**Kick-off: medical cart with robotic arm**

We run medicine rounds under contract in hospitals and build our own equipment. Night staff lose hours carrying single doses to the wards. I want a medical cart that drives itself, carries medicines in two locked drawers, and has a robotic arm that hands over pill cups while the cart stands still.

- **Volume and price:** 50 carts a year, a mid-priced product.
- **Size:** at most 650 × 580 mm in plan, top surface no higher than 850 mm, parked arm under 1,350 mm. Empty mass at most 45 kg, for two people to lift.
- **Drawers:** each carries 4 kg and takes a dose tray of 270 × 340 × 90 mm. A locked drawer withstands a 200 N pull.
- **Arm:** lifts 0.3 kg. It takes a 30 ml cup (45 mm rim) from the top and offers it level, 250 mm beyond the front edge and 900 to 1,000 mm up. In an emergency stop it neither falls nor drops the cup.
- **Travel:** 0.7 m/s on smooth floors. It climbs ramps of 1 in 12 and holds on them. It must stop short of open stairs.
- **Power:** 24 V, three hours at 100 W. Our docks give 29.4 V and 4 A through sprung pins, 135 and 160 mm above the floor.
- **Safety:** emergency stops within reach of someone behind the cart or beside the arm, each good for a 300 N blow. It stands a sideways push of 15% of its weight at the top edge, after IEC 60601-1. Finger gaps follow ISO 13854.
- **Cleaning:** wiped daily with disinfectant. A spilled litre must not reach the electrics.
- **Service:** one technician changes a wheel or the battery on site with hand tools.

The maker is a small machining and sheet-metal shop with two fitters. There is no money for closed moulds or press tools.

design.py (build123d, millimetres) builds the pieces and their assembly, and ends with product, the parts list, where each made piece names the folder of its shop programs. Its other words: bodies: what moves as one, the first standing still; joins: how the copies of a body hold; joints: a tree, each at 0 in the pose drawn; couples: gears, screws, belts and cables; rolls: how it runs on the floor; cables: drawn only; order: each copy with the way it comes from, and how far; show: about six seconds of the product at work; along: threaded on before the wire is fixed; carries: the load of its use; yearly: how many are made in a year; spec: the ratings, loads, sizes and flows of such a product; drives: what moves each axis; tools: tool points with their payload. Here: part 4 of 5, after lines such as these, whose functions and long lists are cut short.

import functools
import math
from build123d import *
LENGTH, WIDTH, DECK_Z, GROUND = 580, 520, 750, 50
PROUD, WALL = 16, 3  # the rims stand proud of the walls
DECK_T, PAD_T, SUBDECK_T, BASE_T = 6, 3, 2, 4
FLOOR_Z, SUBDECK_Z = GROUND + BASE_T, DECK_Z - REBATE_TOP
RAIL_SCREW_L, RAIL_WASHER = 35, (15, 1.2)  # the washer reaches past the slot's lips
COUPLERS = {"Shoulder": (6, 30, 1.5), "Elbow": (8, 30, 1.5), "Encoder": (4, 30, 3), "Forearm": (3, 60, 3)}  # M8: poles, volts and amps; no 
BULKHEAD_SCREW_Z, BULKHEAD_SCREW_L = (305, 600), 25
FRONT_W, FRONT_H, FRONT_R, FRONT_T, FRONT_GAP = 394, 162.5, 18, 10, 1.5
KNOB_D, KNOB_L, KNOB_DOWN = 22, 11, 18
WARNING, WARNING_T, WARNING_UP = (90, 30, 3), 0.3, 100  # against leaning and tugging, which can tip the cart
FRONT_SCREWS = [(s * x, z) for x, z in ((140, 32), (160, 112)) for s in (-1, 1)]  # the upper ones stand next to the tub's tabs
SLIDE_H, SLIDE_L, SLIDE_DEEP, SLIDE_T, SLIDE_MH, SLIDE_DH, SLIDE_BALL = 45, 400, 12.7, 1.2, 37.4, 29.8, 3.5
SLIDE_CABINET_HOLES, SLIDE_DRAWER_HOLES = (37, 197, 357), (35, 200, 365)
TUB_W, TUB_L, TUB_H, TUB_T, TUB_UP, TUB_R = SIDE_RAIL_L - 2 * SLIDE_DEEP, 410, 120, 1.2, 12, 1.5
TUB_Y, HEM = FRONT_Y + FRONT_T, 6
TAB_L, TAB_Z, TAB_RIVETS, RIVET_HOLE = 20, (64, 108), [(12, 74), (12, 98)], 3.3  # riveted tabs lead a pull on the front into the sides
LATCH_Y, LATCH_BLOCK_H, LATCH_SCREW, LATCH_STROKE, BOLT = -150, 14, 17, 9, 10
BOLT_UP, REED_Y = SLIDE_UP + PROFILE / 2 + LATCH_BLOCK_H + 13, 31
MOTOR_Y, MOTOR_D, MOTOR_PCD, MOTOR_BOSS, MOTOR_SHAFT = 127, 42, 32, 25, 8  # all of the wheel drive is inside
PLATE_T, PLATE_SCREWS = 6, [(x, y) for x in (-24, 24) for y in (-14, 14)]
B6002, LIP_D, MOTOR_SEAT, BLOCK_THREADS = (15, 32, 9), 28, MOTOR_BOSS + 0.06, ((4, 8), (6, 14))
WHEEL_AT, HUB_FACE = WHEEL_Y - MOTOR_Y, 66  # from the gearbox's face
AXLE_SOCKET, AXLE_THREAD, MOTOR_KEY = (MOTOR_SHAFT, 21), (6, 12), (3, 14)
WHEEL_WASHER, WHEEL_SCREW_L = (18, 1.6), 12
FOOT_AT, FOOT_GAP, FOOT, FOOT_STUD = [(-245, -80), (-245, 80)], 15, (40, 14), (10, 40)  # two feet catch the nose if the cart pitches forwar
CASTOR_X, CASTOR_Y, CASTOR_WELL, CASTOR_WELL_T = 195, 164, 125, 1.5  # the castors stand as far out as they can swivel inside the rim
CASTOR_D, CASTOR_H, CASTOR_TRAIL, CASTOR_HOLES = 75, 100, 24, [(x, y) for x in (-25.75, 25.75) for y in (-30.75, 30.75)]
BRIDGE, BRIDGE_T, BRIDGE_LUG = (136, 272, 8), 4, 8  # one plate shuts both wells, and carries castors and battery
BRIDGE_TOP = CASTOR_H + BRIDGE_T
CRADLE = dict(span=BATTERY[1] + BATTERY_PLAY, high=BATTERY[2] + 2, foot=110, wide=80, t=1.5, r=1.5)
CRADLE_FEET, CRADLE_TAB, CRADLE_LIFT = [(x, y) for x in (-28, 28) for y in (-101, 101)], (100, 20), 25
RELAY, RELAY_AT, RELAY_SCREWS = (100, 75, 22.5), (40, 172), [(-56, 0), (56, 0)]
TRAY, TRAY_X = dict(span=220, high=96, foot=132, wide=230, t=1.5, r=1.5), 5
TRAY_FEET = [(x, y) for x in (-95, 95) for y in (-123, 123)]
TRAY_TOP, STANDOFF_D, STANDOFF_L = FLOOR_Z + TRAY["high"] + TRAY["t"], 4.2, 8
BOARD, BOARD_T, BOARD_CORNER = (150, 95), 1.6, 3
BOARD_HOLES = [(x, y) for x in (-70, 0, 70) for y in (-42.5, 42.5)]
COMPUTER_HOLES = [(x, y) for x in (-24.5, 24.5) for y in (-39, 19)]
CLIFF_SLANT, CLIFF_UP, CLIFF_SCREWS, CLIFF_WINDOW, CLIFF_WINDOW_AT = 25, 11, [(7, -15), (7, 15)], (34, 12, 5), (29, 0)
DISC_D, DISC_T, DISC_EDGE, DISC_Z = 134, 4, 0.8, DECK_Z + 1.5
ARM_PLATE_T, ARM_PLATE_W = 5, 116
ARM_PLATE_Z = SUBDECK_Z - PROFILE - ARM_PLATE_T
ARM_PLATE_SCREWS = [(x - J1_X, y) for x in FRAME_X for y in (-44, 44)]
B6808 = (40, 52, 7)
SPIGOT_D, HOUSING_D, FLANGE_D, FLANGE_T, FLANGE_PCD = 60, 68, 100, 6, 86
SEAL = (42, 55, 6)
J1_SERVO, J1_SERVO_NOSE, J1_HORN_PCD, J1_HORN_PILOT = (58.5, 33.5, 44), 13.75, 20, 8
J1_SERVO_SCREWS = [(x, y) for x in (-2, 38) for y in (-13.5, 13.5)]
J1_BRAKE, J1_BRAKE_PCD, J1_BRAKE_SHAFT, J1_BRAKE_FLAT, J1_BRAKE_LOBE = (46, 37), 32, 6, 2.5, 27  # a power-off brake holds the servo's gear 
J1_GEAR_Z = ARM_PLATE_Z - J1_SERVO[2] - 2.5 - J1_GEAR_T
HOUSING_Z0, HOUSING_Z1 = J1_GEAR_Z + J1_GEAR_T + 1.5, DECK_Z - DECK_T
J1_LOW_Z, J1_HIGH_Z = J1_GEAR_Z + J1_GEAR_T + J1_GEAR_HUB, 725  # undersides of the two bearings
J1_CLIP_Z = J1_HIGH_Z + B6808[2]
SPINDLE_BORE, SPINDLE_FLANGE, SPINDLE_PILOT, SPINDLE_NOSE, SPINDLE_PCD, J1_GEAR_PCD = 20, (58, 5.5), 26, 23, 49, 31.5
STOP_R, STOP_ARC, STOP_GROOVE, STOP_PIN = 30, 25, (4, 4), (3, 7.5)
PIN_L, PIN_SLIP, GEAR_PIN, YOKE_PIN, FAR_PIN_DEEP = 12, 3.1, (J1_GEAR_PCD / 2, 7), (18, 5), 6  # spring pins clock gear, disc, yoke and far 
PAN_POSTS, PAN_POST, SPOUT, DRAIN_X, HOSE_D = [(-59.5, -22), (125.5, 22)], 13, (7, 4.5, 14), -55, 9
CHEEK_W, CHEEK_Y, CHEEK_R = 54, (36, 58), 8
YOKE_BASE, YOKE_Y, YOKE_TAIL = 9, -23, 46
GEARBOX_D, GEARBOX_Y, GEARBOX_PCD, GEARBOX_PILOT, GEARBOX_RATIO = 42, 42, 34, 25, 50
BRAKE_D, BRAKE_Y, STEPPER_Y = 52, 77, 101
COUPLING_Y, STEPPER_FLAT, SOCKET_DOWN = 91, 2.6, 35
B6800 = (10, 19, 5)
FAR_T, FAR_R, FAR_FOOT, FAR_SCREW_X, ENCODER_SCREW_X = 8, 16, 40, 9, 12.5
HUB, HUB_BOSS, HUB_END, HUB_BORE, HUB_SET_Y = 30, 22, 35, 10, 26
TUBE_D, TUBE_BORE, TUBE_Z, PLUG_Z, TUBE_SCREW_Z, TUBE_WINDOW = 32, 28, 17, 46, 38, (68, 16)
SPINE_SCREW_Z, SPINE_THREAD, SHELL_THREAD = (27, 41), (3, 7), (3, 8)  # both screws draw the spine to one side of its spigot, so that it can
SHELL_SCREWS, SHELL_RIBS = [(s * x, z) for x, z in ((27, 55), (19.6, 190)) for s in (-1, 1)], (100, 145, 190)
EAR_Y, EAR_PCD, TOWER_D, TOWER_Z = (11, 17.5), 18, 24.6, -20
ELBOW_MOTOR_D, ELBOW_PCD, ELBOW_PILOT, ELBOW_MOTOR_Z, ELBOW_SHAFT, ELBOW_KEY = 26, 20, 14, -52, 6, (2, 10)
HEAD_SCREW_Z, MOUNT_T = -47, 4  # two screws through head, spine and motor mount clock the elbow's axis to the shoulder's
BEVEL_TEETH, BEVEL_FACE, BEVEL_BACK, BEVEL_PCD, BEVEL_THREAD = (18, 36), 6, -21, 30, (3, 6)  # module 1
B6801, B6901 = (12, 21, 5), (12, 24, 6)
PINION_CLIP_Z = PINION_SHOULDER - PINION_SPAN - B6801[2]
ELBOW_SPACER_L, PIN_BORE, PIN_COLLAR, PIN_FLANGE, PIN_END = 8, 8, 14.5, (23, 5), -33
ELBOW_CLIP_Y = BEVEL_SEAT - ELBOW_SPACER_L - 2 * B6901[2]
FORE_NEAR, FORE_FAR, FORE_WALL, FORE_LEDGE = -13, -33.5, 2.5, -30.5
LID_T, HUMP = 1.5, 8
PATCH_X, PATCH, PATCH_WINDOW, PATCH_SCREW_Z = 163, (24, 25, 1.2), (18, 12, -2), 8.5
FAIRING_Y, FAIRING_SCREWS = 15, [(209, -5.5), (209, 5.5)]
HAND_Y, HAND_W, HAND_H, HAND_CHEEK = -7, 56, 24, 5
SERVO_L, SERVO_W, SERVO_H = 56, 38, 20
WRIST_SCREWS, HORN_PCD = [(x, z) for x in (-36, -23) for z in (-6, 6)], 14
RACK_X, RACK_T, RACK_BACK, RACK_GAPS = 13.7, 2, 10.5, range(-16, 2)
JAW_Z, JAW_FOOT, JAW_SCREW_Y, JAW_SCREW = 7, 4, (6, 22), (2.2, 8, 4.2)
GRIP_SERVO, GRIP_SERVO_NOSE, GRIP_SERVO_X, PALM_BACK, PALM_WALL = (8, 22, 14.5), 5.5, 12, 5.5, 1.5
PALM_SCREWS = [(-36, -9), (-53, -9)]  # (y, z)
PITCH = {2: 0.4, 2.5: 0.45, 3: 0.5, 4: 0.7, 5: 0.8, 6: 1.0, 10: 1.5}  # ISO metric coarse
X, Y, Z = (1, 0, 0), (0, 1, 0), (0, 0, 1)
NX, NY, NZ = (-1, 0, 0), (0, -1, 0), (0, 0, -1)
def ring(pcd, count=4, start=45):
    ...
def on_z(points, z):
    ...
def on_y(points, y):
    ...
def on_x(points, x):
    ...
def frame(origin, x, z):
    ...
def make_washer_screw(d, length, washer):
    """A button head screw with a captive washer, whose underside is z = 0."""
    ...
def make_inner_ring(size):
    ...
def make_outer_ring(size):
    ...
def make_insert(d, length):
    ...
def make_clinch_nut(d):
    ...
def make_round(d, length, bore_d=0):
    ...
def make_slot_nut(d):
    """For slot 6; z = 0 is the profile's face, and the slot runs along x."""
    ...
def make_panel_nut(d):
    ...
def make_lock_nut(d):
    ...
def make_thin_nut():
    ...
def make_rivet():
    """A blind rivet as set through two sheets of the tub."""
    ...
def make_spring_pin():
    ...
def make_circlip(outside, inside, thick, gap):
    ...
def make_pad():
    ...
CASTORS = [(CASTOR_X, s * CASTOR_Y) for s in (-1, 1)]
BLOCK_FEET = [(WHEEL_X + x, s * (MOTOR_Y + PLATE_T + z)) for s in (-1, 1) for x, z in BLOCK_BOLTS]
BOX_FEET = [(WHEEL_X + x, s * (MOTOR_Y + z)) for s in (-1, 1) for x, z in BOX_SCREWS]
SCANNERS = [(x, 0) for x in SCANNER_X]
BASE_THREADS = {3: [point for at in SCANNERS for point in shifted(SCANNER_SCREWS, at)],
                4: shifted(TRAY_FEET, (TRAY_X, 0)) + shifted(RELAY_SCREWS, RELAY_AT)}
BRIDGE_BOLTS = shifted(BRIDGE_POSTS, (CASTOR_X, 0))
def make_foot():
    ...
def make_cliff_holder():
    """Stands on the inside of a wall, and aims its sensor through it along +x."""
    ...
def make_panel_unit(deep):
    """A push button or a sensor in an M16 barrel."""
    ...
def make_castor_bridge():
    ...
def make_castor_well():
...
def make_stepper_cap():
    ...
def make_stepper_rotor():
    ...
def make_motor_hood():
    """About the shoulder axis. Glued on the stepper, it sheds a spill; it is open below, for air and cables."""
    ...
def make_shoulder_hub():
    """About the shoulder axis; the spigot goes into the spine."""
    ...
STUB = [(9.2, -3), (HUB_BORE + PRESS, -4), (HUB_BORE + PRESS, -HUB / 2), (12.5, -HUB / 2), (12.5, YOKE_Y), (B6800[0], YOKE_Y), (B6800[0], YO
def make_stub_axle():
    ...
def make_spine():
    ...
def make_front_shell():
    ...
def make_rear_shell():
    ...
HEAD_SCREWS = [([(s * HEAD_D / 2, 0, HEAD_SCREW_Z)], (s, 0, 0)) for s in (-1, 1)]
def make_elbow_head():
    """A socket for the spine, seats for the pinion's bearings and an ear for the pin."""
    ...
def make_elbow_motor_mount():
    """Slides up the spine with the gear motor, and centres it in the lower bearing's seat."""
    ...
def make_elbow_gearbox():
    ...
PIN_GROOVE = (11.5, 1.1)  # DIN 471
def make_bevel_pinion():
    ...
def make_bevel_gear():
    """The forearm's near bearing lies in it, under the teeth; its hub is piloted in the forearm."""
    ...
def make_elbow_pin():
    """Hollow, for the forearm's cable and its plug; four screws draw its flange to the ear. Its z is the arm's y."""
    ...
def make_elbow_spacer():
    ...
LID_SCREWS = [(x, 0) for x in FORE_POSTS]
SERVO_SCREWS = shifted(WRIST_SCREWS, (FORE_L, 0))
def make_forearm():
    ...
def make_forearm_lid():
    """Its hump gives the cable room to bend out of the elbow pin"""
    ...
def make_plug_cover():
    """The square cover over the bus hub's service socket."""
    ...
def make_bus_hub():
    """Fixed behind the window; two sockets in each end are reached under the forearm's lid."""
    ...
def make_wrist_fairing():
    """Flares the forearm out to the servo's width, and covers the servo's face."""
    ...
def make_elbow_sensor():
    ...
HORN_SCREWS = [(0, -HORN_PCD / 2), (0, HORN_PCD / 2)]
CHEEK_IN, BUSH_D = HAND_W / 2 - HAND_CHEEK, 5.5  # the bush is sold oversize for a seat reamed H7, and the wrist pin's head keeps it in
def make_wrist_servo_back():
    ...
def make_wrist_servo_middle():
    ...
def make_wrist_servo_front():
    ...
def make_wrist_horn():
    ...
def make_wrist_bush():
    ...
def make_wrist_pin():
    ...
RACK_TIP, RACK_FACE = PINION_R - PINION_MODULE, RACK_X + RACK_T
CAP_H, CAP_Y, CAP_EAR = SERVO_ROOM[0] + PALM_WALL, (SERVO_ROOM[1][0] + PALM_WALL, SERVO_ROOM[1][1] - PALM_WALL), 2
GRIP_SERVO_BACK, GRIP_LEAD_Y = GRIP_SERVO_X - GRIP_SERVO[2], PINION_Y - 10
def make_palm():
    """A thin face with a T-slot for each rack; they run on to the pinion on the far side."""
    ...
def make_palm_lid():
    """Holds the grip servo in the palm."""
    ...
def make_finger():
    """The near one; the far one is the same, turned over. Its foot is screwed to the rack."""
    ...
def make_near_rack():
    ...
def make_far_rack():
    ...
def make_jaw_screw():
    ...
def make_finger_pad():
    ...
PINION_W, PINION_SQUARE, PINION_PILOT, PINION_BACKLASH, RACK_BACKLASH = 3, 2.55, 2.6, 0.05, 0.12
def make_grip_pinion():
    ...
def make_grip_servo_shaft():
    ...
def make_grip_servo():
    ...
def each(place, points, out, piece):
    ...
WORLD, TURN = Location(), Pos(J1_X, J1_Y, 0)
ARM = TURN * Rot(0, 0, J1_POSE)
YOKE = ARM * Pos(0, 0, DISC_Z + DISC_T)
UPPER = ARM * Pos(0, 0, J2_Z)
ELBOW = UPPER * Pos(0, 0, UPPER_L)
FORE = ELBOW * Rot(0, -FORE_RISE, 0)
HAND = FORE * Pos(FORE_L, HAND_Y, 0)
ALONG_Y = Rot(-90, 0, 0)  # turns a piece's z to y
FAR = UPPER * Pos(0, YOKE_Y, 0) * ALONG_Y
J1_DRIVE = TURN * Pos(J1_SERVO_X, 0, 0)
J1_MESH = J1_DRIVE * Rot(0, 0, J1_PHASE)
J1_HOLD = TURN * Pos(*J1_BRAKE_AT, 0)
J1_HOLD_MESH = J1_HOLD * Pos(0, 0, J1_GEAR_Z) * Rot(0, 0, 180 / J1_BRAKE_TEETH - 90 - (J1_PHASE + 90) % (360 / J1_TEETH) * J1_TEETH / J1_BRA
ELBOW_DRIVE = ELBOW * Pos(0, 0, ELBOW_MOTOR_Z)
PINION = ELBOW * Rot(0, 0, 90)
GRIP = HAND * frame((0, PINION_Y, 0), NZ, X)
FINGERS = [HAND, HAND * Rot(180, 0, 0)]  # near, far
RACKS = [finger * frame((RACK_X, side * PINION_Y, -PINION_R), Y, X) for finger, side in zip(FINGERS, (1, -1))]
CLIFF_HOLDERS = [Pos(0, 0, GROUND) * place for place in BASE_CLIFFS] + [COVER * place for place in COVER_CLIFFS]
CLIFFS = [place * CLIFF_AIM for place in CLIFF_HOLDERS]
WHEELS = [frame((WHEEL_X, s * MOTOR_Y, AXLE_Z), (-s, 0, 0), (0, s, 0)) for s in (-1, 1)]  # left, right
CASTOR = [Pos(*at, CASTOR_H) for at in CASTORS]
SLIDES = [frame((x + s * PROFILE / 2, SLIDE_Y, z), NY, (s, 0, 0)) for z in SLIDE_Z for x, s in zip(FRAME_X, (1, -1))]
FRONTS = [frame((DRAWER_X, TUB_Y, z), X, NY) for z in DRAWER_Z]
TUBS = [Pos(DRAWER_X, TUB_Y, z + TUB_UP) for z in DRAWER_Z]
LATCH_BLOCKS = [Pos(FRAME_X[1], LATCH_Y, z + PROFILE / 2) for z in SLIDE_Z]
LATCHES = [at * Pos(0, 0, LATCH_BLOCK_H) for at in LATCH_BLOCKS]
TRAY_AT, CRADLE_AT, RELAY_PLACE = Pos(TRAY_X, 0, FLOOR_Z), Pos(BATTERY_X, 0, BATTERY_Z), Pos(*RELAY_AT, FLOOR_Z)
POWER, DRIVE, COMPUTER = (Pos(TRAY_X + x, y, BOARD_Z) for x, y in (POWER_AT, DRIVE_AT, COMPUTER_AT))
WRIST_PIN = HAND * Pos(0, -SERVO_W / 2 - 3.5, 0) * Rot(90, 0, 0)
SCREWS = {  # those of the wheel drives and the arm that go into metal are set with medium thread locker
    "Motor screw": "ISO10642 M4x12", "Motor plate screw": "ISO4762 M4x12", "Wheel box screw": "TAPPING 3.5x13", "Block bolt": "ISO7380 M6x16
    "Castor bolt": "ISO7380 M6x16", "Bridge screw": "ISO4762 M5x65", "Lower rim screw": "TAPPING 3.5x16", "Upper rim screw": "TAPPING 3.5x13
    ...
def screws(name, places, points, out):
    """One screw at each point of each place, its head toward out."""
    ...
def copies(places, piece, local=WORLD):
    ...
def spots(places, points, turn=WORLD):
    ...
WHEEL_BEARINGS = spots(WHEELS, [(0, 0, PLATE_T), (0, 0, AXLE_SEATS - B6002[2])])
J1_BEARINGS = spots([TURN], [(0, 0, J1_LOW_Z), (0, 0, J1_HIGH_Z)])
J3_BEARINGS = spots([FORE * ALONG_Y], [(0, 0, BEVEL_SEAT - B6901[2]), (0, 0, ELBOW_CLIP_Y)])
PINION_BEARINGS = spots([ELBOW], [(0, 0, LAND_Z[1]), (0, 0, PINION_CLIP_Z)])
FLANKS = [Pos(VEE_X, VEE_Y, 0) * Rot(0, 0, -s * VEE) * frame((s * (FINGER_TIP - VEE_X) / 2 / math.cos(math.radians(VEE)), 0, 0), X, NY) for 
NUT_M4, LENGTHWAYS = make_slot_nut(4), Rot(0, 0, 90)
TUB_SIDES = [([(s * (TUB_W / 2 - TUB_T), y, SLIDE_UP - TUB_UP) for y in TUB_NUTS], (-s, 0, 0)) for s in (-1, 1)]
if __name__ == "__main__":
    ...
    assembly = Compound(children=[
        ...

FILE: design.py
        *copies(spots(SLIDES, [(-x, 0, 0) for x in SLIDE_CABINET_HOLES]), NUT_M4),  # Slide nut
        *screws("Slide screw", SLIDES, [(-x, 0, SLIDE_T) for x in SLIDE_CABINET_HOLES], Z),  # Slide screw
        *screws("Tub screw", SLIDES, [(-x, 0, SLIDE_DEEP - SLIDE_T) for x in SLIDE_DRAWER_HOLES], NZ),  # Tub screw
        *copies(TUBS, make_drawer_tub()),  # Drawer tub
        *copies(TUBS, make_drawer_liner(), Pos(0, TUB_L / 2, TUB_T)),  # Drawer liner
        *[nut for tub in TUBS for points, out in TUB_SIDES for nut in each(tub, points, out, make_clinch_nut(4))],  # Tub nut
        *[rivet for tub in TUBS for s in (-1, 1) for rivet in each(tub, on_x(TAB_RIVETS, s * (TUB_W / 2 - TUB_T)), (-s, 0, 0), make_rivet())],  # Tub rivet
        *copies(FRONTS, make_drawer_front()),  # Drawer front
        *copies(spots(FRONTS, on_z(FRONT_SCREWS, 0), Rot(180, 0, 0)), make_insert(4, 6)),  # Front insert
        *screws("Front screw", FRONTS, on_z(FRONT_SCREWS, -TUB_T), NZ),  # Front screw
        *copies(FRONTS, make_knob(), Pos(0, FRONT_H - KNOB_DOWN, FRONT_T)),  # Knob
        *screws("Knob screw", FRONTS, [(0, FRONT_H - KNOB_DOWN, 0)], NZ),  # Knob screw
        *copies(FRONTS, make_warning_label(), Pos(0, WARNING_UP, FRONT_T)),  # Warning label
        *copies(TUBS, make_round(10, 3), frame((TUB_W / 2 - TUB_T, LATCH_Y + REED_Y - TUB_Y, BOLT_UP - TUB_UP), Y, NX)),  # Drawer magnet
        *copies(LATCH_BLOCKS, make_latch_block()),  # Latch block
        *copies(LATCHES, make_latch()),  # Latch
        *copies(LATCHES, make_latch_bolt()),  # Latch bolt
        *copies(LATCHES, make_round(6, 25), frame((-15, REED_Y, 13), Y, X)),  # Drawer switch
        *copies(spots(LATCH_BLOCKS, on_z(LATCH_SCREWS, 0), LENGTHWAYS), NUT_M4),  # Latch nut
        *screws("Latch screw", LATCHES, on_z(LATCH_SCREWS, 1.5), Z),  # Latch screw
        # Wheel drives, the left one first
        *copies(WHEELS, make_wheel_gearbox()),  # Wheel gearbox
        *copies(WHEELS, make_round(38, 56), Pos(0, 0, -94)),  # Wheel motor
        *copies(WHEELS, make_wheel_brake(), Pos(0, 0, -114)),  # Wheel brake
        *copies(WHEELS, make_round(30, 10), Pos(0, 0, -124)),  # Wheel encoder
        *copies(WHEELS, make_keyed_shaft(MOTOR_SHAFT, -11.9, 22, MOTOR_KEY)),  # Wheel motor shaft
        *copies(WHEELS, make_motor_plate()),  # Motor plate
        *screws("Motor screw", WHEELS, on_z(ring(MOTOR_PCD), PLATE_T), Z),  # Motor screw
        *copies(WHEELS, make_bearing_block(), Pos(0, 0, PLATE_T)),  # Bearing block
        *screws("Motor plate screw", WHEELS, on_z(PLATE_SCREWS, 0), NZ),  # Motor plate screw
        *screws("Block bolt", WORLD, on_z(BLOCK_FEET, GROUND), NZ),  # Block bolt
        *copies(WHEEL_BEARINGS, make_outer_ring(B6002)),  # Wheel bearing outer
        *copies(WHEEL_BEARINGS, make_inner_ring(B6002)),  # Wheel bearing inner
        *copies(WHEELS, make_wheel_spacer(), Pos(0, 0, PLATE_T + B6002[2])),  # Wheel spacer
        *copies(WHEELS, make_axle()),  # Axle
        *copies(WHEELS, make_wheel_sleeve(), Pos(0, 0, PLATE_T + B6002[2])),  # Wheel sleeve
        *copies(WHEELS, make_key()),  # Key
        *copies(WHEELS, make_wheel_hub()),  # Wheel hub
        *copies(WHEELS, make_tyre()),  # Tyre
        *copies(WHEELS, make_washer_screw(AXLE_THREAD[0], WHEEL_SCREW_L, WHEEL_WASHER), Pos(0, 0, HUB_FACE)),  # Wheel screw
        *copies(WHEELS, make_wheel_box()),  # Wheel box
        *screws("Wheel box screw", WORLD, on_z(BOX_FEET, GROUND), NZ),  # Wheel box screw

        *copies(spots([WORLD], on_z(CASTORS, FLOOR_Z)), make_castor_well()),  # Castor well
        *copies(spots([WORLD], on_z(BRIDGE_BOLTS, FLOOR_Z)), make_castor_spacer()),  # Castor spacer
        Pos(CASTOR_X, 0, CASTOR_H) * make_castor_bridge(),  # Castor bridge-1
        *screws("Bridge screw", WORLD, on_z(BRIDGE_BOLTS, GROUND), NZ),  # Bridge screw
        *each(WORLD, on_z(BRIDGE_BOLTS, BRIDGE_TOP), Z, make_lock_nut(5)),  # Bridge nut
        *copies(CASTOR, make_castor_plate()),  # Castor plate
        *copies(CASTOR, make_castor_fork()),  # Castor fork
        *copies(CASTOR, make_castor_wheel()),  # Castor wheel
        *screws("Castor bolt", CASTOR, on_z(CASTOR_HOLES, -2.5), NZ),  # Castor bolt
        *copies(spots(CASTOR, on_z(CASTOR_HOLES, BRIDGE_T)), make_lock_nut(6)),  # Castor nut
        *copies(spots([WORLD], on_z(FOOT_AT, FOOT_GAP + FOOT[1])), make_foot()),  # Anti-tip foot
        *copies(spots([WORLD], on_z(FOOT_AT, GROUND - 5) + on_z(FOOT_AT, FLOOR_Z)), make_thin_nut()),  # Foot nut
        # Supply, boards and floor sensors
        CRADLE_AT * make_battery(),  # Battery-1
        CRADLE_AT * make_battery_cradle(),  # Battery cradle-1
        CRADLE_AT * Pos(0, 0, CRADLE["high"] - PAD_T) * make_pad(),  # Battery pad-1
        *screws("Cradle screw", CRADLE_AT, on_z(CRADLE_FEET, CRADLE["t"]), Z),  # Cradle screw
        TRAY_AT * make_board_tray(),  # Board tray-1
        *screws("Tray screw", TRAY_AT, on_z(TRAY_FEET, TRAY["t"]), Z),  # Tray screw
        *each(TRAY_AT, on_z(BOARD_POSTS, TRAY["high"]), Z, make_round(STANDOFF_D, STANDOFF_L, 3)),  # Board standoff
        *each(TRAY_AT, on_z(COMPUTER_POSTS, TRAY["high"]), Z, make_round(STANDOFF_D, STANDOFF_L, 2.5)),  # Computer standoff
        POWER * make_power_board(),  # Power board-1
        DRIVE * make_drive_board(),  # Drive board-1
        COMPUTER * make_computer(),  # Computer-1
        *screws("Board screw", [POWER, DRIVE], on_z(BOARD_HOLES, BOARD_T), Z),  # Board screw
        *screws("Computer screw", COMPUTER, on_z(COMPUTER_HOLES, BOARD_T), Z),  # Computer screw
        RELAY_PLACE * make_safety_relay(),  # Safety relay-1
        *screws("Relay screw", RELAY_PLACE, on_z(RELAY_SCREWS, 2), Z),  # Relay screw
        *copies(spots([WORLD], on_z(SCANNERS, FLOOR_Z)), make_scanner()),  # Laser scanner
        *screws("Scanner screw", WORLD, on_z(BASE_THREADS[3], FLOOR_Z + 3), Z),  # Scanner screw
        *copies(CLIFF_HOLDERS, make_cliff_holder()),  # Cliff holder
        *[screw for place, t in zip(CLIFF_HOLDERS, (BASE_T, BASE_T, WALL, WALL)) for screw in screws("Cliff holder screw", place, on_z(CLIFF_SCREWS, -t), NZ)],  # Cliff holder screw
        *copies(CLIFFS, make_panel_unit(30)),  # Cliff sensor
        *copies(CLIFFS, make_panel_nut(16), Pos(0, 0, -WALL - 4)),  # Cliff sensor nut
        # Turntable
        TURN * Pos(0, 0, ARM_PLATE_Z) * make_arm_plate(),  # Arm plate-1
        *copies(spots([TURN], on_z(ARM_PLATE_SCREWS, ARM_PLATE_Z + ARM_PLATE_T), Rot(180, 0, 90)), make_slot_nut(5)),  # Arm plate nut
        *screws("Arm plate screw", TURN, on_z(ARM_PLATE_SCREWS, ARM_PLATE_Z), NZ),  # Arm plate screw
        TURN * make_turntable_housing(),  # Turntable housing-1
        *screws("Housing screw", TURN, on_z(ARM_PLATE_THREADS, ARM_PLATE_Z - FLANGE_T), NZ),  # Housing screw
        TURN * Pos(STOP_R, 0, HOUSING_Z0 - 4.5) * make_spring_pin(),  # Stop pin-1
        *copies(J1_BEARINGS, make_outer_ring(B6808)),  # Turntable bearing outer
        *copies(J1_BEARINGS, make_inner_ring(B6808)),  # Turntable bearing inner
        TURN * Pos(0, 0, J1_LOW_Z + B6808[2]) * make_turntable_spacer(),  # Turntable spacer-1
        ARM * Pos(0, 0, J1_LOW_Z + B6808[2]) * make_turntable_sleeve(),  # Turntable sleeve-1
        TURN * Pos(0, 0, J1_CLIP_Z) * make_circlip(J1_CLIP_GROOVE[0], 47.5, 2, 2),  # Turntable circlip-1
        TURN * Pos(0, 0, HOUSING_Z1 - SEAL[2]) * make_shaft_seal(),  # Turntable seal-1
        ARM * make_spindle(),  # Spindle-1
        ARM * Pos(0, 0, J1_GEAR_Z) * make_spindle_gear(),  # Spindle gear-1
        *screws("Spindle gear screw", ARM, on_z(ring(J1_GEAR_PCD), J1_GEAR_Z), NZ),  # Spindle gear screw
        J1_DRIVE * Pos(0, 0, ARM_PLATE_Z) * make_turntable_servo(),  # Turntable servo-1
        J1_MESH * Pos(0, 0, ARM_PLATE_Z) * make_turntable_horn(),  # Turntable horn-1
        *screws("Turntable servo screw", J1_DRIVE, on_z(J1_SERVO_SCREWS, ARM_PLATE_Z + ARM_PLATE_T), Z),  # Turntable servo screw
        J1_MESH * Pos(0, 0, J1_GEAR_Z) * make_servo_gear(),  # Servo gear-1
        *screws("Servo gear screw", J1_MESH, on_z(ring(J1_HORN_PCD), J1_GEAR_Z), NZ),  # Servo gear screw
        J1_HOLD * Pos(0, 0, ARM_PLATE_Z) * make_turntable_brake(),  # Turntable brake-1
        *screws("Turntable brake screw", J1_HOLD, on_z(J1_BRAKE_SCREWS, ARM_PLATE_Z + ARM_PLATE_T), Z),  # Turntable brake screw
        J1_HOLD_MESH * make_brake_shaft(),  # Turntable brake shaft-1
        J1_HOLD_MESH * make_brake_pinion(),  # Brake pinion-1
        *screws("Brake pinion set screw", J1_HOLD_MESH, [(J1_BRAKE_FLAT + 5, 0, BRAKE_SET_Z)], X),  # Brake pinion set screw
        TURN * make_drip_pan(),  # Drip pan-1
        *screws("Pan screw", TURN, on_z(PAN_POSTS, ARM_PLATE_Z - 3), NZ),  # Pan screw
        ARM * Pos(0, 0, DISC_Z) * make_turntable(),  # Turntable-1
        *copies([ARM * Pos(GEAR_PIN[0], 0, J1_LOW_Z + GEAR_PIN[1] - PIN_L), ARM * Pos(YOKE_PIN[0], 0, DISC_Z - YOKE_PIN[1]),
                 YOKE * Pos(0, YOKE_Y + FAR_PIN_DEEP - PIN_L, YOKE_BASE / 2) * ALONG_Y], make_spring_pin()),  # Locating pin
        # Shoulder
        YOKE * make_yoke(),  # Yoke-1
        *screws("Yoke screw", YOKE, on_z(ring(SPINDLE_PCD), YOKE_BASE), Z),  # Yoke screw
        UPPER * ALONG_Y * make_shoulder_gearbox(),  # Shoulder gearbox-1
        UPPER * ALONG_Y * make_shoulder_brake(),  # Shoulder brake-1
        UPPER * ALONG_Y * make_brake_flange(),  # Brake flange-1
        UPPER * ALONG_Y * make_shoulder_shaft(),  # Shoulder shaft-1
        UPPER * ALONG_Y * make_shoulder_input(),  # Shoulder input-1
        *screws("Gearbox screw", YOKE, on_y(GEARBOX_SCREWS, CHEEK_Y[0]), NY),  # Gearbox screw
        UPPER * ALONG_Y * make_stepper_flange(),  # Stepper flange-1
        UPPER * ALONG_Y * make_stepper_stator(),  # Stepper stator-1
        UPPER * ALONG_Y * make_stepper_cap(),  # Stepper cap-1
        UPPER * ALONG_Y * make_stepper_rotor(),  # Stepper rotor-1
        *screws("Stepper screw", UPPER, on_y(NEMA23_SCREWS, STEPPER_Y + 5), Y),  # Stepper screw
        *screws("Coupling set screw", UPPER * ALONG_Y, [(0, STEPPER_FLAT + 5, COUPLING_Y)], Y),  # Coupling set screw
        UPPER * make_motor_hood(),  # Motor hood-1
        UPPER * make_shoulder_hub(),  # Shoulder hub-1
        *screws("Hub set screw", UPPER, [(0, HUB_SET_Y, 11.2)], Z),  # Hub set screw
        UPPER * ALONG_Y * make_stub_axle(),  # Stub axle-1
        UPPER * ALONG_Y * Pos(0, 0, STUB[-1][1]) * make_round(6, 2.5),  # Shoulder magnet-1
        FAR * Rot(0, 0, 180) * make_far_cheek(),  # Far cheek-1
        FAR * Rot(0, 0, 180) * Pos(*ENCODER_LEAD, -FAR_T) * make_round(CABLE_BUSH - 0.05, FAR_T, CABLE_BUSH - 1),  # Cable bush-1
        FAR * Pos(0, 0, -B6800[2]) * make_outer_ring(B6800),  # Shoulder bearing outer-1
        FAR * Pos(0, 0, -B6800[2]) * make_inner_ring(B6800),  # Shoulder bearing inner-1
        *screws("Far cheek screw", YOKE, on_y(FAR_SCREWS, YOKE_Y - FAR_T), NY),  # Far cheek screw
        FAR * Pos(0, 0, -FAR_T) * make_shoulder_encoder(),  # Shoulder encoder-1
        *screws("Encoder screw", FAR, on_z(ENCODER_SCREWS, -FAR_T - 2), NZ),  # Encoder screw
        # Upper arm and elbow
        UPPER * Pos(0, 0, TUBE_Z) * make_spine(),  # Spine-1
        *screws("Spine screw", UPPER, [(TUBE_D / 2, 0, z) for z in SPINE_SCREW_Z], X),  # Spine screw
        UPPER * Pos(0, -TUBE_D / 2 - 0.5, TUBE_WINDOW[0]) * ALONG_Y * make_round(TUBE_WINDOW[1] - 0.05, 5.5, TUBE_WINDOW[1] - 2),  # Spine bush-1
        UPPER * make_front_shell(),  # Front shell-1
        UPPER * make_rear_shell(),  # Rear shell-1
        *screws("Rear shell screw", UPPER, [(0, -TUBE_D / 2 - 3, TUBE_SCREW_Z)], NY),  # Rear shell screw
        *each(UPPER, on_y(SHELL_SCREWS, 0), NY, make_insert(2.5, 5)),  # Shell insert
        *screws("Shell screw", UPPER, on_y(SHELL_SCREWS, -4), NY),  # Shell screw
        ELBOW * make_elbow_head(),  # Elbow head-1
        ELBOW_DRIVE * make_elbow_gearbox(),  # Elbow gearbox-1
        ELBOW_DRIVE * Pos(0, 0, -88) * make_round(25, 44),  # Elbow motor-1
        ELBOW_DRIVE * Pos(0, 0, -106) * make_round(26, 18),  # Elbow brake-1
        ELBOW_DRIVE * Pos(0, 0, -116) * make_round(22, 10),  # Elbow motor encoder-1
        ELBOW_DRIVE * Rot(0, 0, 90) * make_keyed_shaft(ELBOW_SHAFT, -9.9, 22, ELBOW_KEY),  # Elbow motor shaft-1
        ELBOW * make_elbow_motor_mount(),  # Elbow motor mount-1
        *screws("Elbow motor screw", ELBOW_DRIVE, on_z(ring(ELBOW_PCD), MOUNT_T), Z),  # Elbow motor screw
        *[screw for points, out in HEAD_SCREWS for screw in screws("Head screw", ELBOW, points, out)],  # Head screw
        PINION * make_bevel_pinion(),  # Bevel pinion-1
        *copies(PINION_BEARINGS, make_outer_ring(B6801)),  # Pinion bearing outer
        *copies(PINION_BEARINGS, make_inner_ring(B6801)),  # Pinion bearing inner
        PINION * Pos(0, 0, PINION_CLIP_Z - 1) * make_circlip(15.8, PIN_GROOVE[0], 1, 3),  # Pinion circlip-1
        ELBOW * ALONG_Y * make_elbow_pin(),  # Elbow pin-1
        *screws("Elbow pin screw", ELBOW, on_y(ring(EAR_PCD), EAR_Y[1]), Y),  # Elbow pin screw
        ELBOW * ALONG_Y * Pos(0, 0, PIN_END) * make_round(PIN_BORE - 0.05, 50, PIN_BORE - 0.6),  # Pin liner-1
        ELBOW * ALONG_Y * Pos(0, 0, ELBOW_CLIP_Y - 1) * make_circlip(15.8, PIN_GROOVE[0], 1, 3),  # Elbow circlip-1
        ELBOW * ALONG_Y * Pos(0, 0, PIN_END + 0.3) * make_round(16, 2.5, 12.05),  # Elbow magnet-1
        *copies(J3_BEARINGS, make_outer_ring(B6901)),  # Elbow bearing outer
        *copies(J3_BEARINGS, make_inner_ring(B6901)),  # Elbow bearing inner
        FORE * ALONG_Y * Pos(0, 0, ELBOW_CLIP_Y + B6901[2]) * make_elbow_spacer(),  # Elbow spacer-1
        FORE * ALONG_Y * make_bevel_gear(),  # Bevel gear-1
        *screws("Bevel gear screw", FORE, on_y(ring(BEVEL_PCD), FORE_LEDGE), NY),  # Bevel gear screw
        # Forearm
        FORE * make_forearm(),  # Forearm-1
        FORE * make_elbow_sensor(),  # Elbow encoder-1
        FORE * make_forearm_lid(),  # Forearm lid-1
        *screws("Lid screw", FORE, on_y(LID_SCREWS, FORE_FAR - LID_T), NY),  # Lid screw
        FORE * make_plug_cover(),  # Plug cover-1
        FORE * make_bus_hub(),  # Bus hub-1
        *screws("Plug cover screw", FORE, [(PATCH_X, FORE_NEAR + PATCH[2], PATCH_SCREW_Z)], Y),  # Plug cover screw
        FORE * make_wrist_fairing(),  # Wrist fairing-1
        *each(FORE, on_y(FAIRING_SCREWS, FORE_NEAR), NY, make_insert(3, 5)),  # Fairing insert
        *screws("Fairing screw", FORE, on_y(FAIRING_SCREWS, FORE_NEAR - FORE_WALL), NY),  # Fairing screw
        HAND * make_wrist_servo_back(),  # Wrist servo back-1
        HAND * make_wrist_servo_middle(),  # Wrist servo middle-1
        HAND * make_wrist_servo_front(),  # Wrist servo front-1
        HAND * make_wrist_horn(),  # Wrist horn-1
        *screws("Wrist servo screw", FORE, on_y(SERVO_SCREWS, FORE_LEDGE), NY),  # Wrist servo screw
        # Hand
        HAND * make_palm(),  # Palm-1
        *screws("Horn centre screw", HAND, [(0, HAND_W / 2, 0)], Y),  # Horn centre screw
        *screws("Horn screw", HAND, on_y(HORN_SCREWS, HAND_W / 2 - 2), Y),  # Horn screw
        WRIST_PIN * Pos(0, 0, 1.5) * make_wrist_bush(),  # Wrist bush-1
        WRIST_PIN * make_wrist_pin(),  # Wrist pin-1
        FINGERS[0] * make_finger(),  # Near finger-1
        FINGERS[1] * make_finger(),  # Far finger-1
        *[finger * flank * make_finger_pad() for finger in FINGERS for flank in FLANKS],  # Finger pad
        RACKS[0] * make_near_rack(),  # Near rack-1
        RACKS[1] * make_far_rack(),  # Far rack-1
        *[screw for finger in FINGERS for screw in each(finger, [(RACK_X, y, -JAW_Z) for y in JAW_SCREW_Y], NX, make_jaw_screw())],  # Jaw screw
        GRIP * Pos(0, 0, GRIP_SERVO_BACK) * make_grip_servo(),  # Grip servo-1
        GRIP * Pos(0, 0, RACK_FACE - PINION_W) * make_grip_servo_shaft(),  # Grip servo shaft-1
        GRIP * Pos(0, 0, RACK_FACE - PINION_W) * make_grip_pinion(),  # Grip pinion-1
        HAND * make_palm_lid(),  # Palm lid-1
        *screws("Palm screw", HAND, on_x(PALM_SCREWS, PALM_BACK - CAP_EAR), NX),  # Palm screw
    ])


# ---- The product

def at(place, *point):
    return [round(v, 3) for v in (place * Pos(*point)).position]


def way(place, direction):
    return [round(v, 6) for v in (place * Pos(*direction)).position - place.position]


def named(name, first, last=None):
    """Copies 1 to first, or first to last."""
    return [f"{name}-{k}" for k in (range(1, first + 1) if last is None else range(first, last + 1))]


def nth(k, **counts):
    """The copies that belong to the k-th of several like units, which has so many of each piece."""
    return [copy for name, n in counts.items() for copy in named(name.replace("_", " "), k * n + 1, k * n + n)]


def one(*names):
    return [f"{name}-1" for name in names]


def made(name, material, finish):
    return {name: {"folder": name.lower().replace(" ", "_").replace("-", "_"), "material": material, "finish": finish}}


def threads(d, points, out, deep, pitch=None, male=False):
    return [{"male": male, "d": d, "pitch": pitch or PITCH[d], "from": list(p), "to": [a - deep * b for a, b in zip(p, out)]} for p in points]


def bought(name, sold_as, material, finish, grams, tapped_holes=None):
    return {name: {"bought": sold_as, "material": material, "finish": finish, "grams": grams, **({"threads": tapped_holes} if tapped_holes else {})}}


def put(items, source, travel, place=WORLD, **more):
    return {"put": one(items) if isinstance(items, str) and items[0] != "@" else [items] if isinstance(items, str) else items, "from": way(place, source), "travel": travel, **more}


def group(name, first, *steps):
    return {"group": name, "steps": [{"put": first}, *steps]}


def joint(name, kind, on, moves, place, axis, limits=None, point=(0, 0, 0), **more):
    return {"name": name, "type": kind, "on": on, "moves": moves, "at": at(place, *point), "axis": way(place, axis), **({"range": limits} if limits else {}), **more}


# The wheels' brakes sit on the motors, so the gears' friction adds to them: 2 x 0.1 x 30 / 0.076 is 79 N, and 105 N at 75%. That holds the loaded cart on 9 degrees, and stops the empty one (40 kg)
#   at 2.6 m/s2 at most, where it pitches at 3.3. Toward the drawers it stands against 70 N m, however the castors trail: 93 N at the deck's edge, where IEC 60601-1 asks 60.
WHEEL_MOTOR = "planetary gear motor 42 mm, 24 V, 60 W, 30:1, 100 rpm, 3 N m, keyed shaft, with spring-applied brake 0.1 N m with cable release, and Hall encoder"
DRIVE_WHEEL = "drive wheel 152 x 30, polyurethane on nylon, bore 15 with keyway"
CASTOR_NAME = "hospital castor with swivel plate, black non-marking wheel 75, height 100, offset 24, 60 kg"
SLIDE_NAME = "ball-bearing drawer slide 45 x 400, full extension, 45 kg"
LATCH_NAME = "solenoid bolt lock 24 V 0.3 A, sprung bevelled bolt, stroke 9, with bolt switch and cable release"
J1_SERVO_NAME = "bus servo 12 V, 272:1, 2 N m rated, 10 N m stall, 12-bit absolute encoder, RS485, with pilot 12 at its back"
J1_BRAKE_NAME = "spring-applied brake 0.5 N m, 24 V 6 W, 46 x 37, with pilot 12, on its own flatted shaft 6 in two ball bearings"
J2_REDUCER = "planetary reducer 42 mm, 50:1, 15 N m rated, 30 N m peak, with spring-applied input brake 0.2 N m 24 V and NEMA 23 flange"
J2_MOTOR = "NEMA stepper motor 23, 56 x 41, shaft 6.35, 0.55 N m, 1.5 A"
J3_MOTOR = "planetary gear motor 26 mm, 24 V, 8 W, 180:1, 22 rpm, 2 N m, keyed shaft, with spring-applied brake 0.015 N m and Hall encoder"
BEVEL_PAIR = "bevel gear pair, module 1, 18 and 36 teeth, hardened steel"  # turned, bored, keyed and tapped to order; then only the teeth are hardened
J4_SERVO = "bus servo 56 x 20 x 38, 6 V, 300:1 metal gears, 0.7 N m rated, 2 N m stall, with idler boss"
GRIP_SERVO_NAME = "micro bus servo 22 x 8 x 14.5, 6 V, 300:1 metal gears, multi-turn, 0.1 N m rated, 0.3 N m stall"
AL, SHEET, EXTRUDED = "aluminium 6061-T6", "aluminium 5052-H32", "aluminium 6063-T6"
CHARCOAL, WHITE, GREY, PALE = "#353736 plastic", "#e6e8ea plastic", "#909194 paint", "#dfe0ea plastic"
BARREL, WIDE_BARREL = threads(16, [(0, 0, 0)], Z, 14, 1, True), threads(22, [(0, 0, 0)], Z, 14, 1.5, True)

pieces = {
    **made("Base plate", SHEET, "aluminium"), **made("Lower rim", "ABS", CHARCOAL), **made("Upper rim", "ABS", CHARCOAL), **made("Sub-deck", SHEET, "aluminium"),
    **made("Deck", "phenolic laminate", "#505153 plastic"), **made("Deck pad", "foam", "grey foam"), **made("Deck seal", "foam", "black foam"), "Battery pad": {"folder": "deck_pad", "material": "foam", "finish": "grey foam"},
    **made("Post", EXTRUDED, "#262726 paint"), **made("Front panel", "ABS", "#dde2ec plastic"), **made("Sensor bezel", "acrylic", "#6a2bbd plastic"), **made("Camera face", "PA12", WHITE),
    **made("Drawer wall", "ABS", WHITE), **made("Far wall", "ABS", WHITE), **made("Rear cover", "ABS", WHITE), **made("Nut strip", AL, "aluminium"),
    **made("Switch plate", SHEET, "aluminium"), **made("Dock bar", AL, "aluminium"),
    **made("Charging contact", "brass C260", "nickel"), **made("Upright", EXTRUDED, "aluminium"), **made("Cross rail", EXTRUDED, "aluminium"), **made("Side rail", EXTRUDED, "aluminium"),
    **made("Top rail", EXTRUDED, "aluminium"), **made("Spill shelf", "ABS", WHITE), **made("Drawer tub", SHEET, "aluminium"), **made("Drawer front", "ABS", "#e6e8dc plastic"),
    **made("Knob", AL, "#48484a paint"), **made("Latch block", "PA12", "grey plastic"), **made("Motor plate", AL, "aluminium"), **made("Bearing block", AL, "aluminium"),
    **made("Wheel spacer", AL, "aluminium"), **made("Axle", "steel C45", "blackened steel"), **made("Castor bridge", SHEET, "aluminium"), **made("Battery cradle", SHEET, "aluminium"),
    **made("Board tray", SHEET, "aluminium"), **made("Power board", "FR4", "green"), **made("Drive board", "FR4", "green"), **made("Arm plate", SHEET, "aluminium"),
    **made("Turntable housing", AL, "aluminium"), **made("Turntable spacer", AL, "aluminium"), **made("Spindle", AL, "aluminium"), **made("Spindle gear", AL, "aluminium"),
    **made("Servo gear", "steel C45", "blackened steel"), **made("Turntable", AL, "#c8cacc paint"), **made("Yoke", AL, "#eceef4 paint"), **made("Motor hood", "PA12", "#ececec paint"), **made("Far cheek", AL, "#eceef4 paint"),
    **made("Shoulder hub", AL, "aluminium"), **made("Stub axle", "stainless steel 303", "steel"), **made("Spine", AL, "aluminium"), **made("Front shell", "PA12", "#ececec paint"),
    **made("Rear shell", "PA12", "#ececec paint"), **made("Elbow head", AL, "aluminium"), **made("Elbow pin", "stainless steel 303", "steel"), **made("Elbow spacer", AL, "aluminium"),
    **made("Forearm", AL, GREY), **made("Forearm lid", "PA12", GREY), **made("Plug cover", "PA12", "#b0b1b8 plastic"), **made("Wrist fairing", "PA12", "#9c9da2 paint"),
    **made("Palm", "PA12", PALE), **made("Palm lid", "PA12", PALE), **made("Near finger", "PA12", PALE), "Far finger": {"folder": "near_finger", "material": "PA12", "finish": PALE},
    **made("Finger pad", "rubber NBR", "light grey rubber"), **made("Grip pinion", "brass C360", "brass"), **made("Near rack", "stainless steel 304", "steel"), **made("Far rack", "stainless steel 304", "steel"),
    **made("Elbow motor mount", AL, "aluminium"), **made("Wheel sleeve", AL, "aluminium"), **made("Turntable sleeve", AL, "aluminium"),
    **made("Stop plate", SHEET, "aluminium"), **made("Stop well", "PA12", "yellow paint"), **made("Cliff holder", "PA12", "grey plastic"), **made("Drip pan", "PA12", "white paint"),
    **made("Bulkhead", SHEET, "aluminium"), **made("Drawer liner", "PETG", WHITE), **made("Deck nut", "stainless steel 303", "steel"), **made("Wheel box", "PA12", "black plastic"),
    **made("Castor well", EXTRUDED, "aluminium"), **made("Castor spacer", EXTRUDED, "aluminium"), **made("Brake pinion", "brass C360", "brass"),
    **{name: {"bought": size} for name, size in SCREWS.items()},
    "Horn centre screw": {"bought": SCREWS["Horn centre screw"], "finish": "blackened steel"}, "Stepper screw": {"bought": SCREWS["Stepper screw"], "finish": "blackened steel"},
    "Tub nut": {"bought": "CLINCH M4"}, "Bulkhead nut": {"bought": "CLINCH M5"}, "Foot nut": {"bought": "ISO4035 M10"}, "Front insert": {"bought": "INSERT M4x6"}, "Shell insert": {"bought": "INSERT M2.5x5"}, "Fairing insert": {"bought": "INSERT M3x5"},
    "Board standoff": {"bought": "STANDOFF M3x8"}, "Computer standoff": {"bought": "STANDOFF M2.5x8"}, "Bridge nut": {"bought": "ISO7040 M5"}, "Castor nut": {"bought": "ISO7040 M6"},
    "Drawer magnet": {"bought": "MAGNET 10x3"}, "Shoulder magnet": {"bought": "MAGNET 6x2.5"}, "Status lamp": {"bought": "LED 5", "finish": "white plastic"},
    **{f"{name} bearing {part}": {"bought": f"BEARING {size}"} for name, size in (("Wheel", 6002), ("Shoulder", 6800), ("Pinion", 6801), ("Elbow", 6901)) for part in ("outer", "inner")},
    **bought("Turntable bearing outer", "ball bearing 6808-2RS, 40 x 52 x 7", "bearing steel", "ground steel", 19),
    **bought("Turntable bearing inner", "ball bearing 6808-2RS, 40 x 52 x 7", "bearing steel", "ground steel", 13),
    **{name: bought(name, f"T-slot nut for profile, slot 6, M{d}", "mild steel", "zinc steel", 2.5, threads(d, [(0, 0, -0.6)], Z, 4.8))[name]
       for name, d in (("Shelf nut", 4), ("Slide nut", 4), ("Latch nut", 4), ("Stop plate nut", 4), ("Arm plate nut", 5))},
    **{name: bought(name, f"button head screw M{d} x {long} with captive washer {washer[0]} x {washer[1]}", "steel", "blackened steel", grams, threads(d, [(0, 0, 0)], Z, long - washer[1], male=True))[name]
       for name, d, long, washer, grams in (("Cross rail screw", 5, RAIL_SCREW_L, RAIL_WASHER, 7), ("Side rail screw", 5, RAIL_SCREW_L, RAIL_WASHER, 7),
                                            ("Bulkhead screw", 5, BULKHEAD_SCREW_L, RAIL_WASHER, 6), ("Wheel screw", AXLE_THREAD[0], WHEEL_SCREW_L, WHEEL_WASHER, 6.5))},
    **bought("Cable clip", "self-adhesive cable clip 36 x 12 x 11", "PA6", "white plastic", 2),
    **bought("Camera", "stereo camera module, USB, 5 V 1.5 W, 56 x 22", "FR4", "#1c1450 plastic", 14),
    **bought("Stop button", "emergency stop button 22 mm, 40 mm head, low profile 27, twist release, 2 NC, 24 V 3 A", "PA6", "red plastic", 55, WIDE_BARREL),
    **{name: bought(name, "panel nut M22x1.5", "PA6", "black plastic", 2, threads(22, [(0, 0, 4)], Z, 4, 1.5))[name] for name in ("Stop button nut", "Actuator nut")},
    **bought("Safety relay", "two-channel safety relay 18 to 30 V, 2 W, 3 NO 6 A, with monitored reset and feedback loop", "PA6", "yellow plastic", 180),
    **bought("Key lock", "key cylinder 22 mm with two Bowden cables, stroke 10, one pulled to the left and one to the right, sprung back", "zinc", "chrome", 110, WIDE_BARREL),
    **bought("Freewheel knob", "latching turn knob 22 mm with two Bowden cables, stroke 10, and NC contact 24 V 1 A", "PA6", "black plastic", 110, WIDE_BARREL),
    **{f"{name} coupler": bought(name, f"keyed round plug and socket M8, {poles} poles, {volts} V {amps} A, in a self-adhesive stand-off clip", "PA6", "black plastic", 11)[name]
       for name, (poles, volts, amps) in COUPLERS.items()},
    **bought("Cover terminal", "push-in terminal block, 16 poles, 60 V 6 A, with cable grip, on a self-adhesive foot", "PA6", "grey plastic", 22),
    **bought("Cover coupler", "keyed and latched plug and socket, 16 poles, pitch 4.2, 60 V 6 A, on a self-adhesive foot", "PA6", "white plastic", 24),
    **bought("Arm key switch", "key switch 22 mm, 3 positions, sprung to the middle, 2 NO, 24 V 3 A", "PA6", "black plastic", 65, WIDE_BARREL),
    **bought("Safety edge", "safety edge 40 x 12.5, made endless to the outline, with clip rib, 2 NC channels, 24 V 0.1 A", "foam rubber EPDM", "#353736 rubber", 620),

    **bought("Anti-tip foot", "levelling foot, fixed base M10 x 40, base 40, 150 kg", "zinc steel and PA6", "black plastic", 34, threads(10, [(0, 0, FOOT_STUD[1])], Z, FOOT_STUD[1], male=True)),
    "Tub rivet": {"bought": "blind rivet 3.2 x 6, dome, aluminium, grip 1.5 to 3.5", "material": "aluminium", "finish": "aluminium", "grams": 0.3, "set": True},
    **bought("Jaw screw", "countersunk thread-forming screw for plastics 2.2 x 8", "steel", "zinc steel", 0.2, threads(JAW_SCREW[0], [(0, 0, 0)], Z, JAW_SCREW[1], -1, True)),
    **bought("Power button", "panel push button 16 mm, latching, flush, 24 V 3 A", "stainless steel", "steel", 16, BARREL),
    **{name: bought(name, "panel push button 16 mm, momentary, flush, 24 V 3 A", "stainless steel", "steel", 16, BARREL)[name] for name in ("Brake release button", "Reset button")},
    **bought("Ultrasonic sensor", "ultrasonic range sensor M16, 5 V 0.3 W, RS485", "PBT", "black plastic", 18, BARREL),
    **bought("Cliff sensor", "time-of-flight floor sensor M16, 500 mm, 100 Hz, 5 V 0.3 W, RS485", "PBT", "black plastic", 15, BARREL),
    **{name: bought(name, "panel nut M16x1", "brass", "nickel", 5, threads(16, [(0, 0, 4)], Z, 4, 1))[name] for name in ("Panel nut", "Cliff sensor nut")},
    **bought("Cabinet rail", SLIDE_NAME, "zinc steel", "zinc steel", 215), **bought("Middle rail", SLIDE_NAME, "zinc steel", "zinc steel", 203),
    **bought("Drawer rail", SLIDE_NAME, "zinc steel", "zinc steel", 162),
    **bought("Latch", LATCH_NAME, "zinc steel", "zinc steel", 120), **bought("Latch bolt", LATCH_NAME, "steel", "steel", 14),
    **bought("Drawer switch", "reed switch 6 x 25, 24 V 1 A 20 W", "ABS", "black plastic", 2),
    **bought("Warning label", "self-adhesive laminated label 90 x 30, yellow, printed: cart can tip, don't lean or tug", "PETG", "yellow plastic", 1),
    **bought("Wheel gearbox", WHEEL_MOTOR, "steel and zinc", "steel", 280, threads(4, on_z(ring(MOTOR_PCD), 0), Z, 8)), **bought("Wheel motor", WHEEL_MOTOR, "zinc steel", "zinc steel", 250),
    **bought("Wheel brake", WHEEL_MOTOR, "steel", "black paint", 120), **bought("Wheel encoder", WHEEL_MOTOR, "ABS", "black plastic", 12), **bought("Wheel motor shaft", WHEEL_MOTOR, "steel C45", "steel", 12),
    **bought("Key", "parallel key DIN 6885 A 5 x 5 x 20", "steel C45", "steel", 3.7),
    **bought("Wheel hub", DRIVE_WHEEL, "PA6", "#f0f2e6 plastic", 200), **bought("Tyre", DRIVE_WHEEL, "polyurethane", "#a83230 rubber", 320),
    **bought("Castor plate", CASTOR_NAME, "zinc steel", "zinc steel", 153), **bought("Castor fork", CASTOR_NAME, "zinc steel", "zinc steel", 194), **bought("Castor wheel", CASTOR_NAME, "rubber", "black rubber", 92),
    **bought("Battery", "lithium-ion battery pack 24 V 15 Ah, 7 cells in series (21 to 29.4 V), with protection board, thermistor and XT60 socket, 180 x 120 x 80", "ABS", "blue plastic", 2600),
    **bought("Computer", "single-board computer 85 x 56, 5 V 7 W, with heat sink", "FR4", "green", 60),
    **bought("Laser scanner", "2D laser scanner, 12 m, 5 V 1.5 W, USB", "PC", "black plastic", 110),
    **bought("Turntable circlip", "retaining ring without lugs for bore 52, 2 thick, for groove DIN 472", "spring steel", "blackened steel", 9),
    **{name: bought(name, "shaft circlip DIN 471 12 x 1", "spring steel", "blackened steel", 0.5)[name] for name in ("Elbow circlip", "Pinion circlip")},
    **{name: bought(name, "coiled spring pin ISO 8750, 3 x 12", "spring steel", "blackened steel", 0.5)[name] for name in ("Stop pin", "Locating pin")},
    **bought("Cable bush", "nylon cable bush 8 x 7 x 8", "PA6", "white plastic", 0.1), **bought("Pin liner", "nylon cable bush 8 x 7.4 x 50", "PA6", "white plastic", 0.4),
    **bought("Spine bush", "split nylon cable bush 16 x 14 x 5.5", "PA6", "white plastic", 0.3),
    **bought("Turntable seal", "shaft seal 42 x 55 x 6", "rubber NBR", "black rubber", 9),
    **bought("Turntable servo", J1_SERVO_NAME, "aluminium and PA6", "black plastic", 155, threads(2.5, on_z(J1_SERVO_SCREWS, 0), Z, 6)),
    **bought("Turntable horn", J1_SERVO_NAME, "aluminium", "aluminium", 10, threads(3, on_z(ring(J1_HORN_PCD), -J1_SERVO[2] - 2.5), NZ, 5.5)),
    **bought("Turntable brake", J1_BRAKE_NAME, "steel", "zinc steel", 240, threads(3, on_z(J1_BRAKE_SCREWS, 0), Z, 7)), **bought("Turntable brake shaft", J1_BRAKE_NAME, "steel", "steel", 11),
    **bought("Shoulder gearbox", J2_REDUCER, "steel", "#38322e paint", 260, threads(3, on_z(ring(GEARBOX_PCD), GEARBOX_Y), NZ, 8)), **bought("Shoulder brake", J2_REDUCER, "steel", "#38322e paint", 160),
    **bought("Brake flange", J2_REDUCER, "aluminium", "#eceef4 paint", 35, threads(4, on_z(NEMA23_SCREWS, STEPPER_Y), Z, 5)),
    **bought("Shoulder shaft", J2_REDUCER, "steel", "steel", 35), **bought("Shoulder input", J2_REDUCER, "steel", "steel", 30, threads(4, [(0, 8, COUPLING_Y)], Y, 5)),
    **bought("Stepper flange", J2_MOTOR, "die-cast aluminium", "#e4e6f0 paint", 45), **bought("Stepper stator", J2_MOTOR, "laminated steel", "#38322e paint", 250),
    **bought("Stepper cap", J2_MOTOR, "die-cast aluminium", "#e4e6f0 paint", 40), **bought("Stepper rotor", J2_MOTOR, "steel", "blackened steel", 115),
    **bought("Shoulder encoder", "magnetic encoder module, 12-bit absolute, 5 V, RS485", "PBT", "black plastic", 6),
    **bought("Elbow gearbox", J3_MOTOR, "steel", "steel", 115, threads(2.5, on_z(ring(ELBOW_PCD), 0), Z, 6)), **bought("Elbow motor", J3_MOTOR, "zinc steel", "zinc steel", 95),
    **bought("Elbow brake", J3_MOTOR, "steel", "black paint", 40), **bought("Elbow motor encoder", J3_MOTOR, "ABS", "black plastic", 5), **bought("Elbow motor shaft", J3_MOTOR, "steel C45", "steel", 6),
    **bought("Bevel pinion", BEVEL_PAIR + ", pinion", "hardened steel C45", "blackened steel", 25),
    **bought("Bevel gear", BEVEL_PAIR + ", wheel", "hardened steel C45", "blackened steel", 58, threads(BEVEL_THREAD[0], on_z(ring(BEVEL_PCD), BEVEL_BACK), NZ, BEVEL_THREAD[1])),
    **bought("Elbow magnet", "ring magnet 16 x 12 x 2.5, magnetised across", "NdFeB", "nickel", 1.6),
    **bought("Elbow encoder", "off-axis magnetic encoder module, 12-bit absolute, 6 V, serial bus", "FR4", "green", 1),
    **bought("Bus hub", "servo bus hub 26 x 15 x 6, five keyed sockets for 6 x 3.5 plugs, 6 V 3 A", "PA6", "white plastic", 2.5),
    **bought("Wrist servo back", J4_SERVO, "PA6-GF30", "#1c1e22 plastic", 10, threads(2.5, on_y(WRIST_SCREWS, -SERVO_W / 2), NY, 5) + threads(3, [(0, -SERVO_W / 2 - 3.5, 0)], NY, 7)),
    **bought("Wrist servo middle", J4_SERVO, "aluminium", "#d23c4e paint", 44), **bought("Wrist servo front", J4_SERVO, "PA6-GF30", "#1c1e22 plastic", 12),
    **bought("Wrist horn", J4_SERVO, "aluminium", "aluminium", 4, threads(4, [(0, CHEEK_IN, 0)], Y, 7) + threads(2, on_y(HORN_SCREWS, CHEEK_IN), Y, 3.6)),
    **bought("Wrist bush", "polymer flanged bush 4 x 5.5 x 4", "acetal (POM)", "grey plastic", 0.1),
    **bought("Wrist pin", "shoulder screw 4 x 6.4, M3", "stainless steel", "steel", 1.6, threads(3, [(0, 0, 0)], Z, 5, male=True)),
    **bought("Grip servo", GRIP_SERVO_NAME, "aluminium", "black paint", 7.5), **bought("Grip servo shaft", GRIP_SERVO_NAME, "steel", "steel", 0.5),
}

SIDES, LEVELS = ("left", "right"), ("lower", "upper")
bodies = {"frame": one("Base plate")}
joins, joints, couples, drives = [], [], [], []
for k, side in enumerate(SIDES):
    n = k + 1
    bodies[f"{side} wheel"] = nth(k, Wheel_motor_shaft=1, Axle=1, Wheel_sleeve=1, Wheel_bearing_inner=2, Key=1, Wheel_hub=1, Tyre=1, Wheel_screw=1)
    bodies[f"{side} castor"], bodies[f"{side} castor wheel"] = nth(k, Castor_fork=1), nth(k, Castor_wheel=1)
    joints += [joint(f"{side} wheel", "hinge", "frame", f"{side} wheel", Pos(WHEELS[k].position), Y),
               joint(f"{side} castor", "hinge", "frame", f"{side} castor", CASTOR[k], Z),
               joint(f"{side} castor wheel", "hinge", f"{side} castor", f"{side} castor wheel", CASTOR[k], Y, point=CASTOR_AXLE)]
    drives.append({"joint": f"{side} wheel", "by": [f"Wheel gearbox-{n}", f"Wheel motor shaft-{n}"], "rated": 3, "peak": 6, "speed": 600, "brake": True})
    joins += [[ring_, f"Axle-{n}", "press"] for ring_ in nth(k, Wheel_bearing_inner=2)]  # k6; the outer rings lie between lip, spacer and motor plate
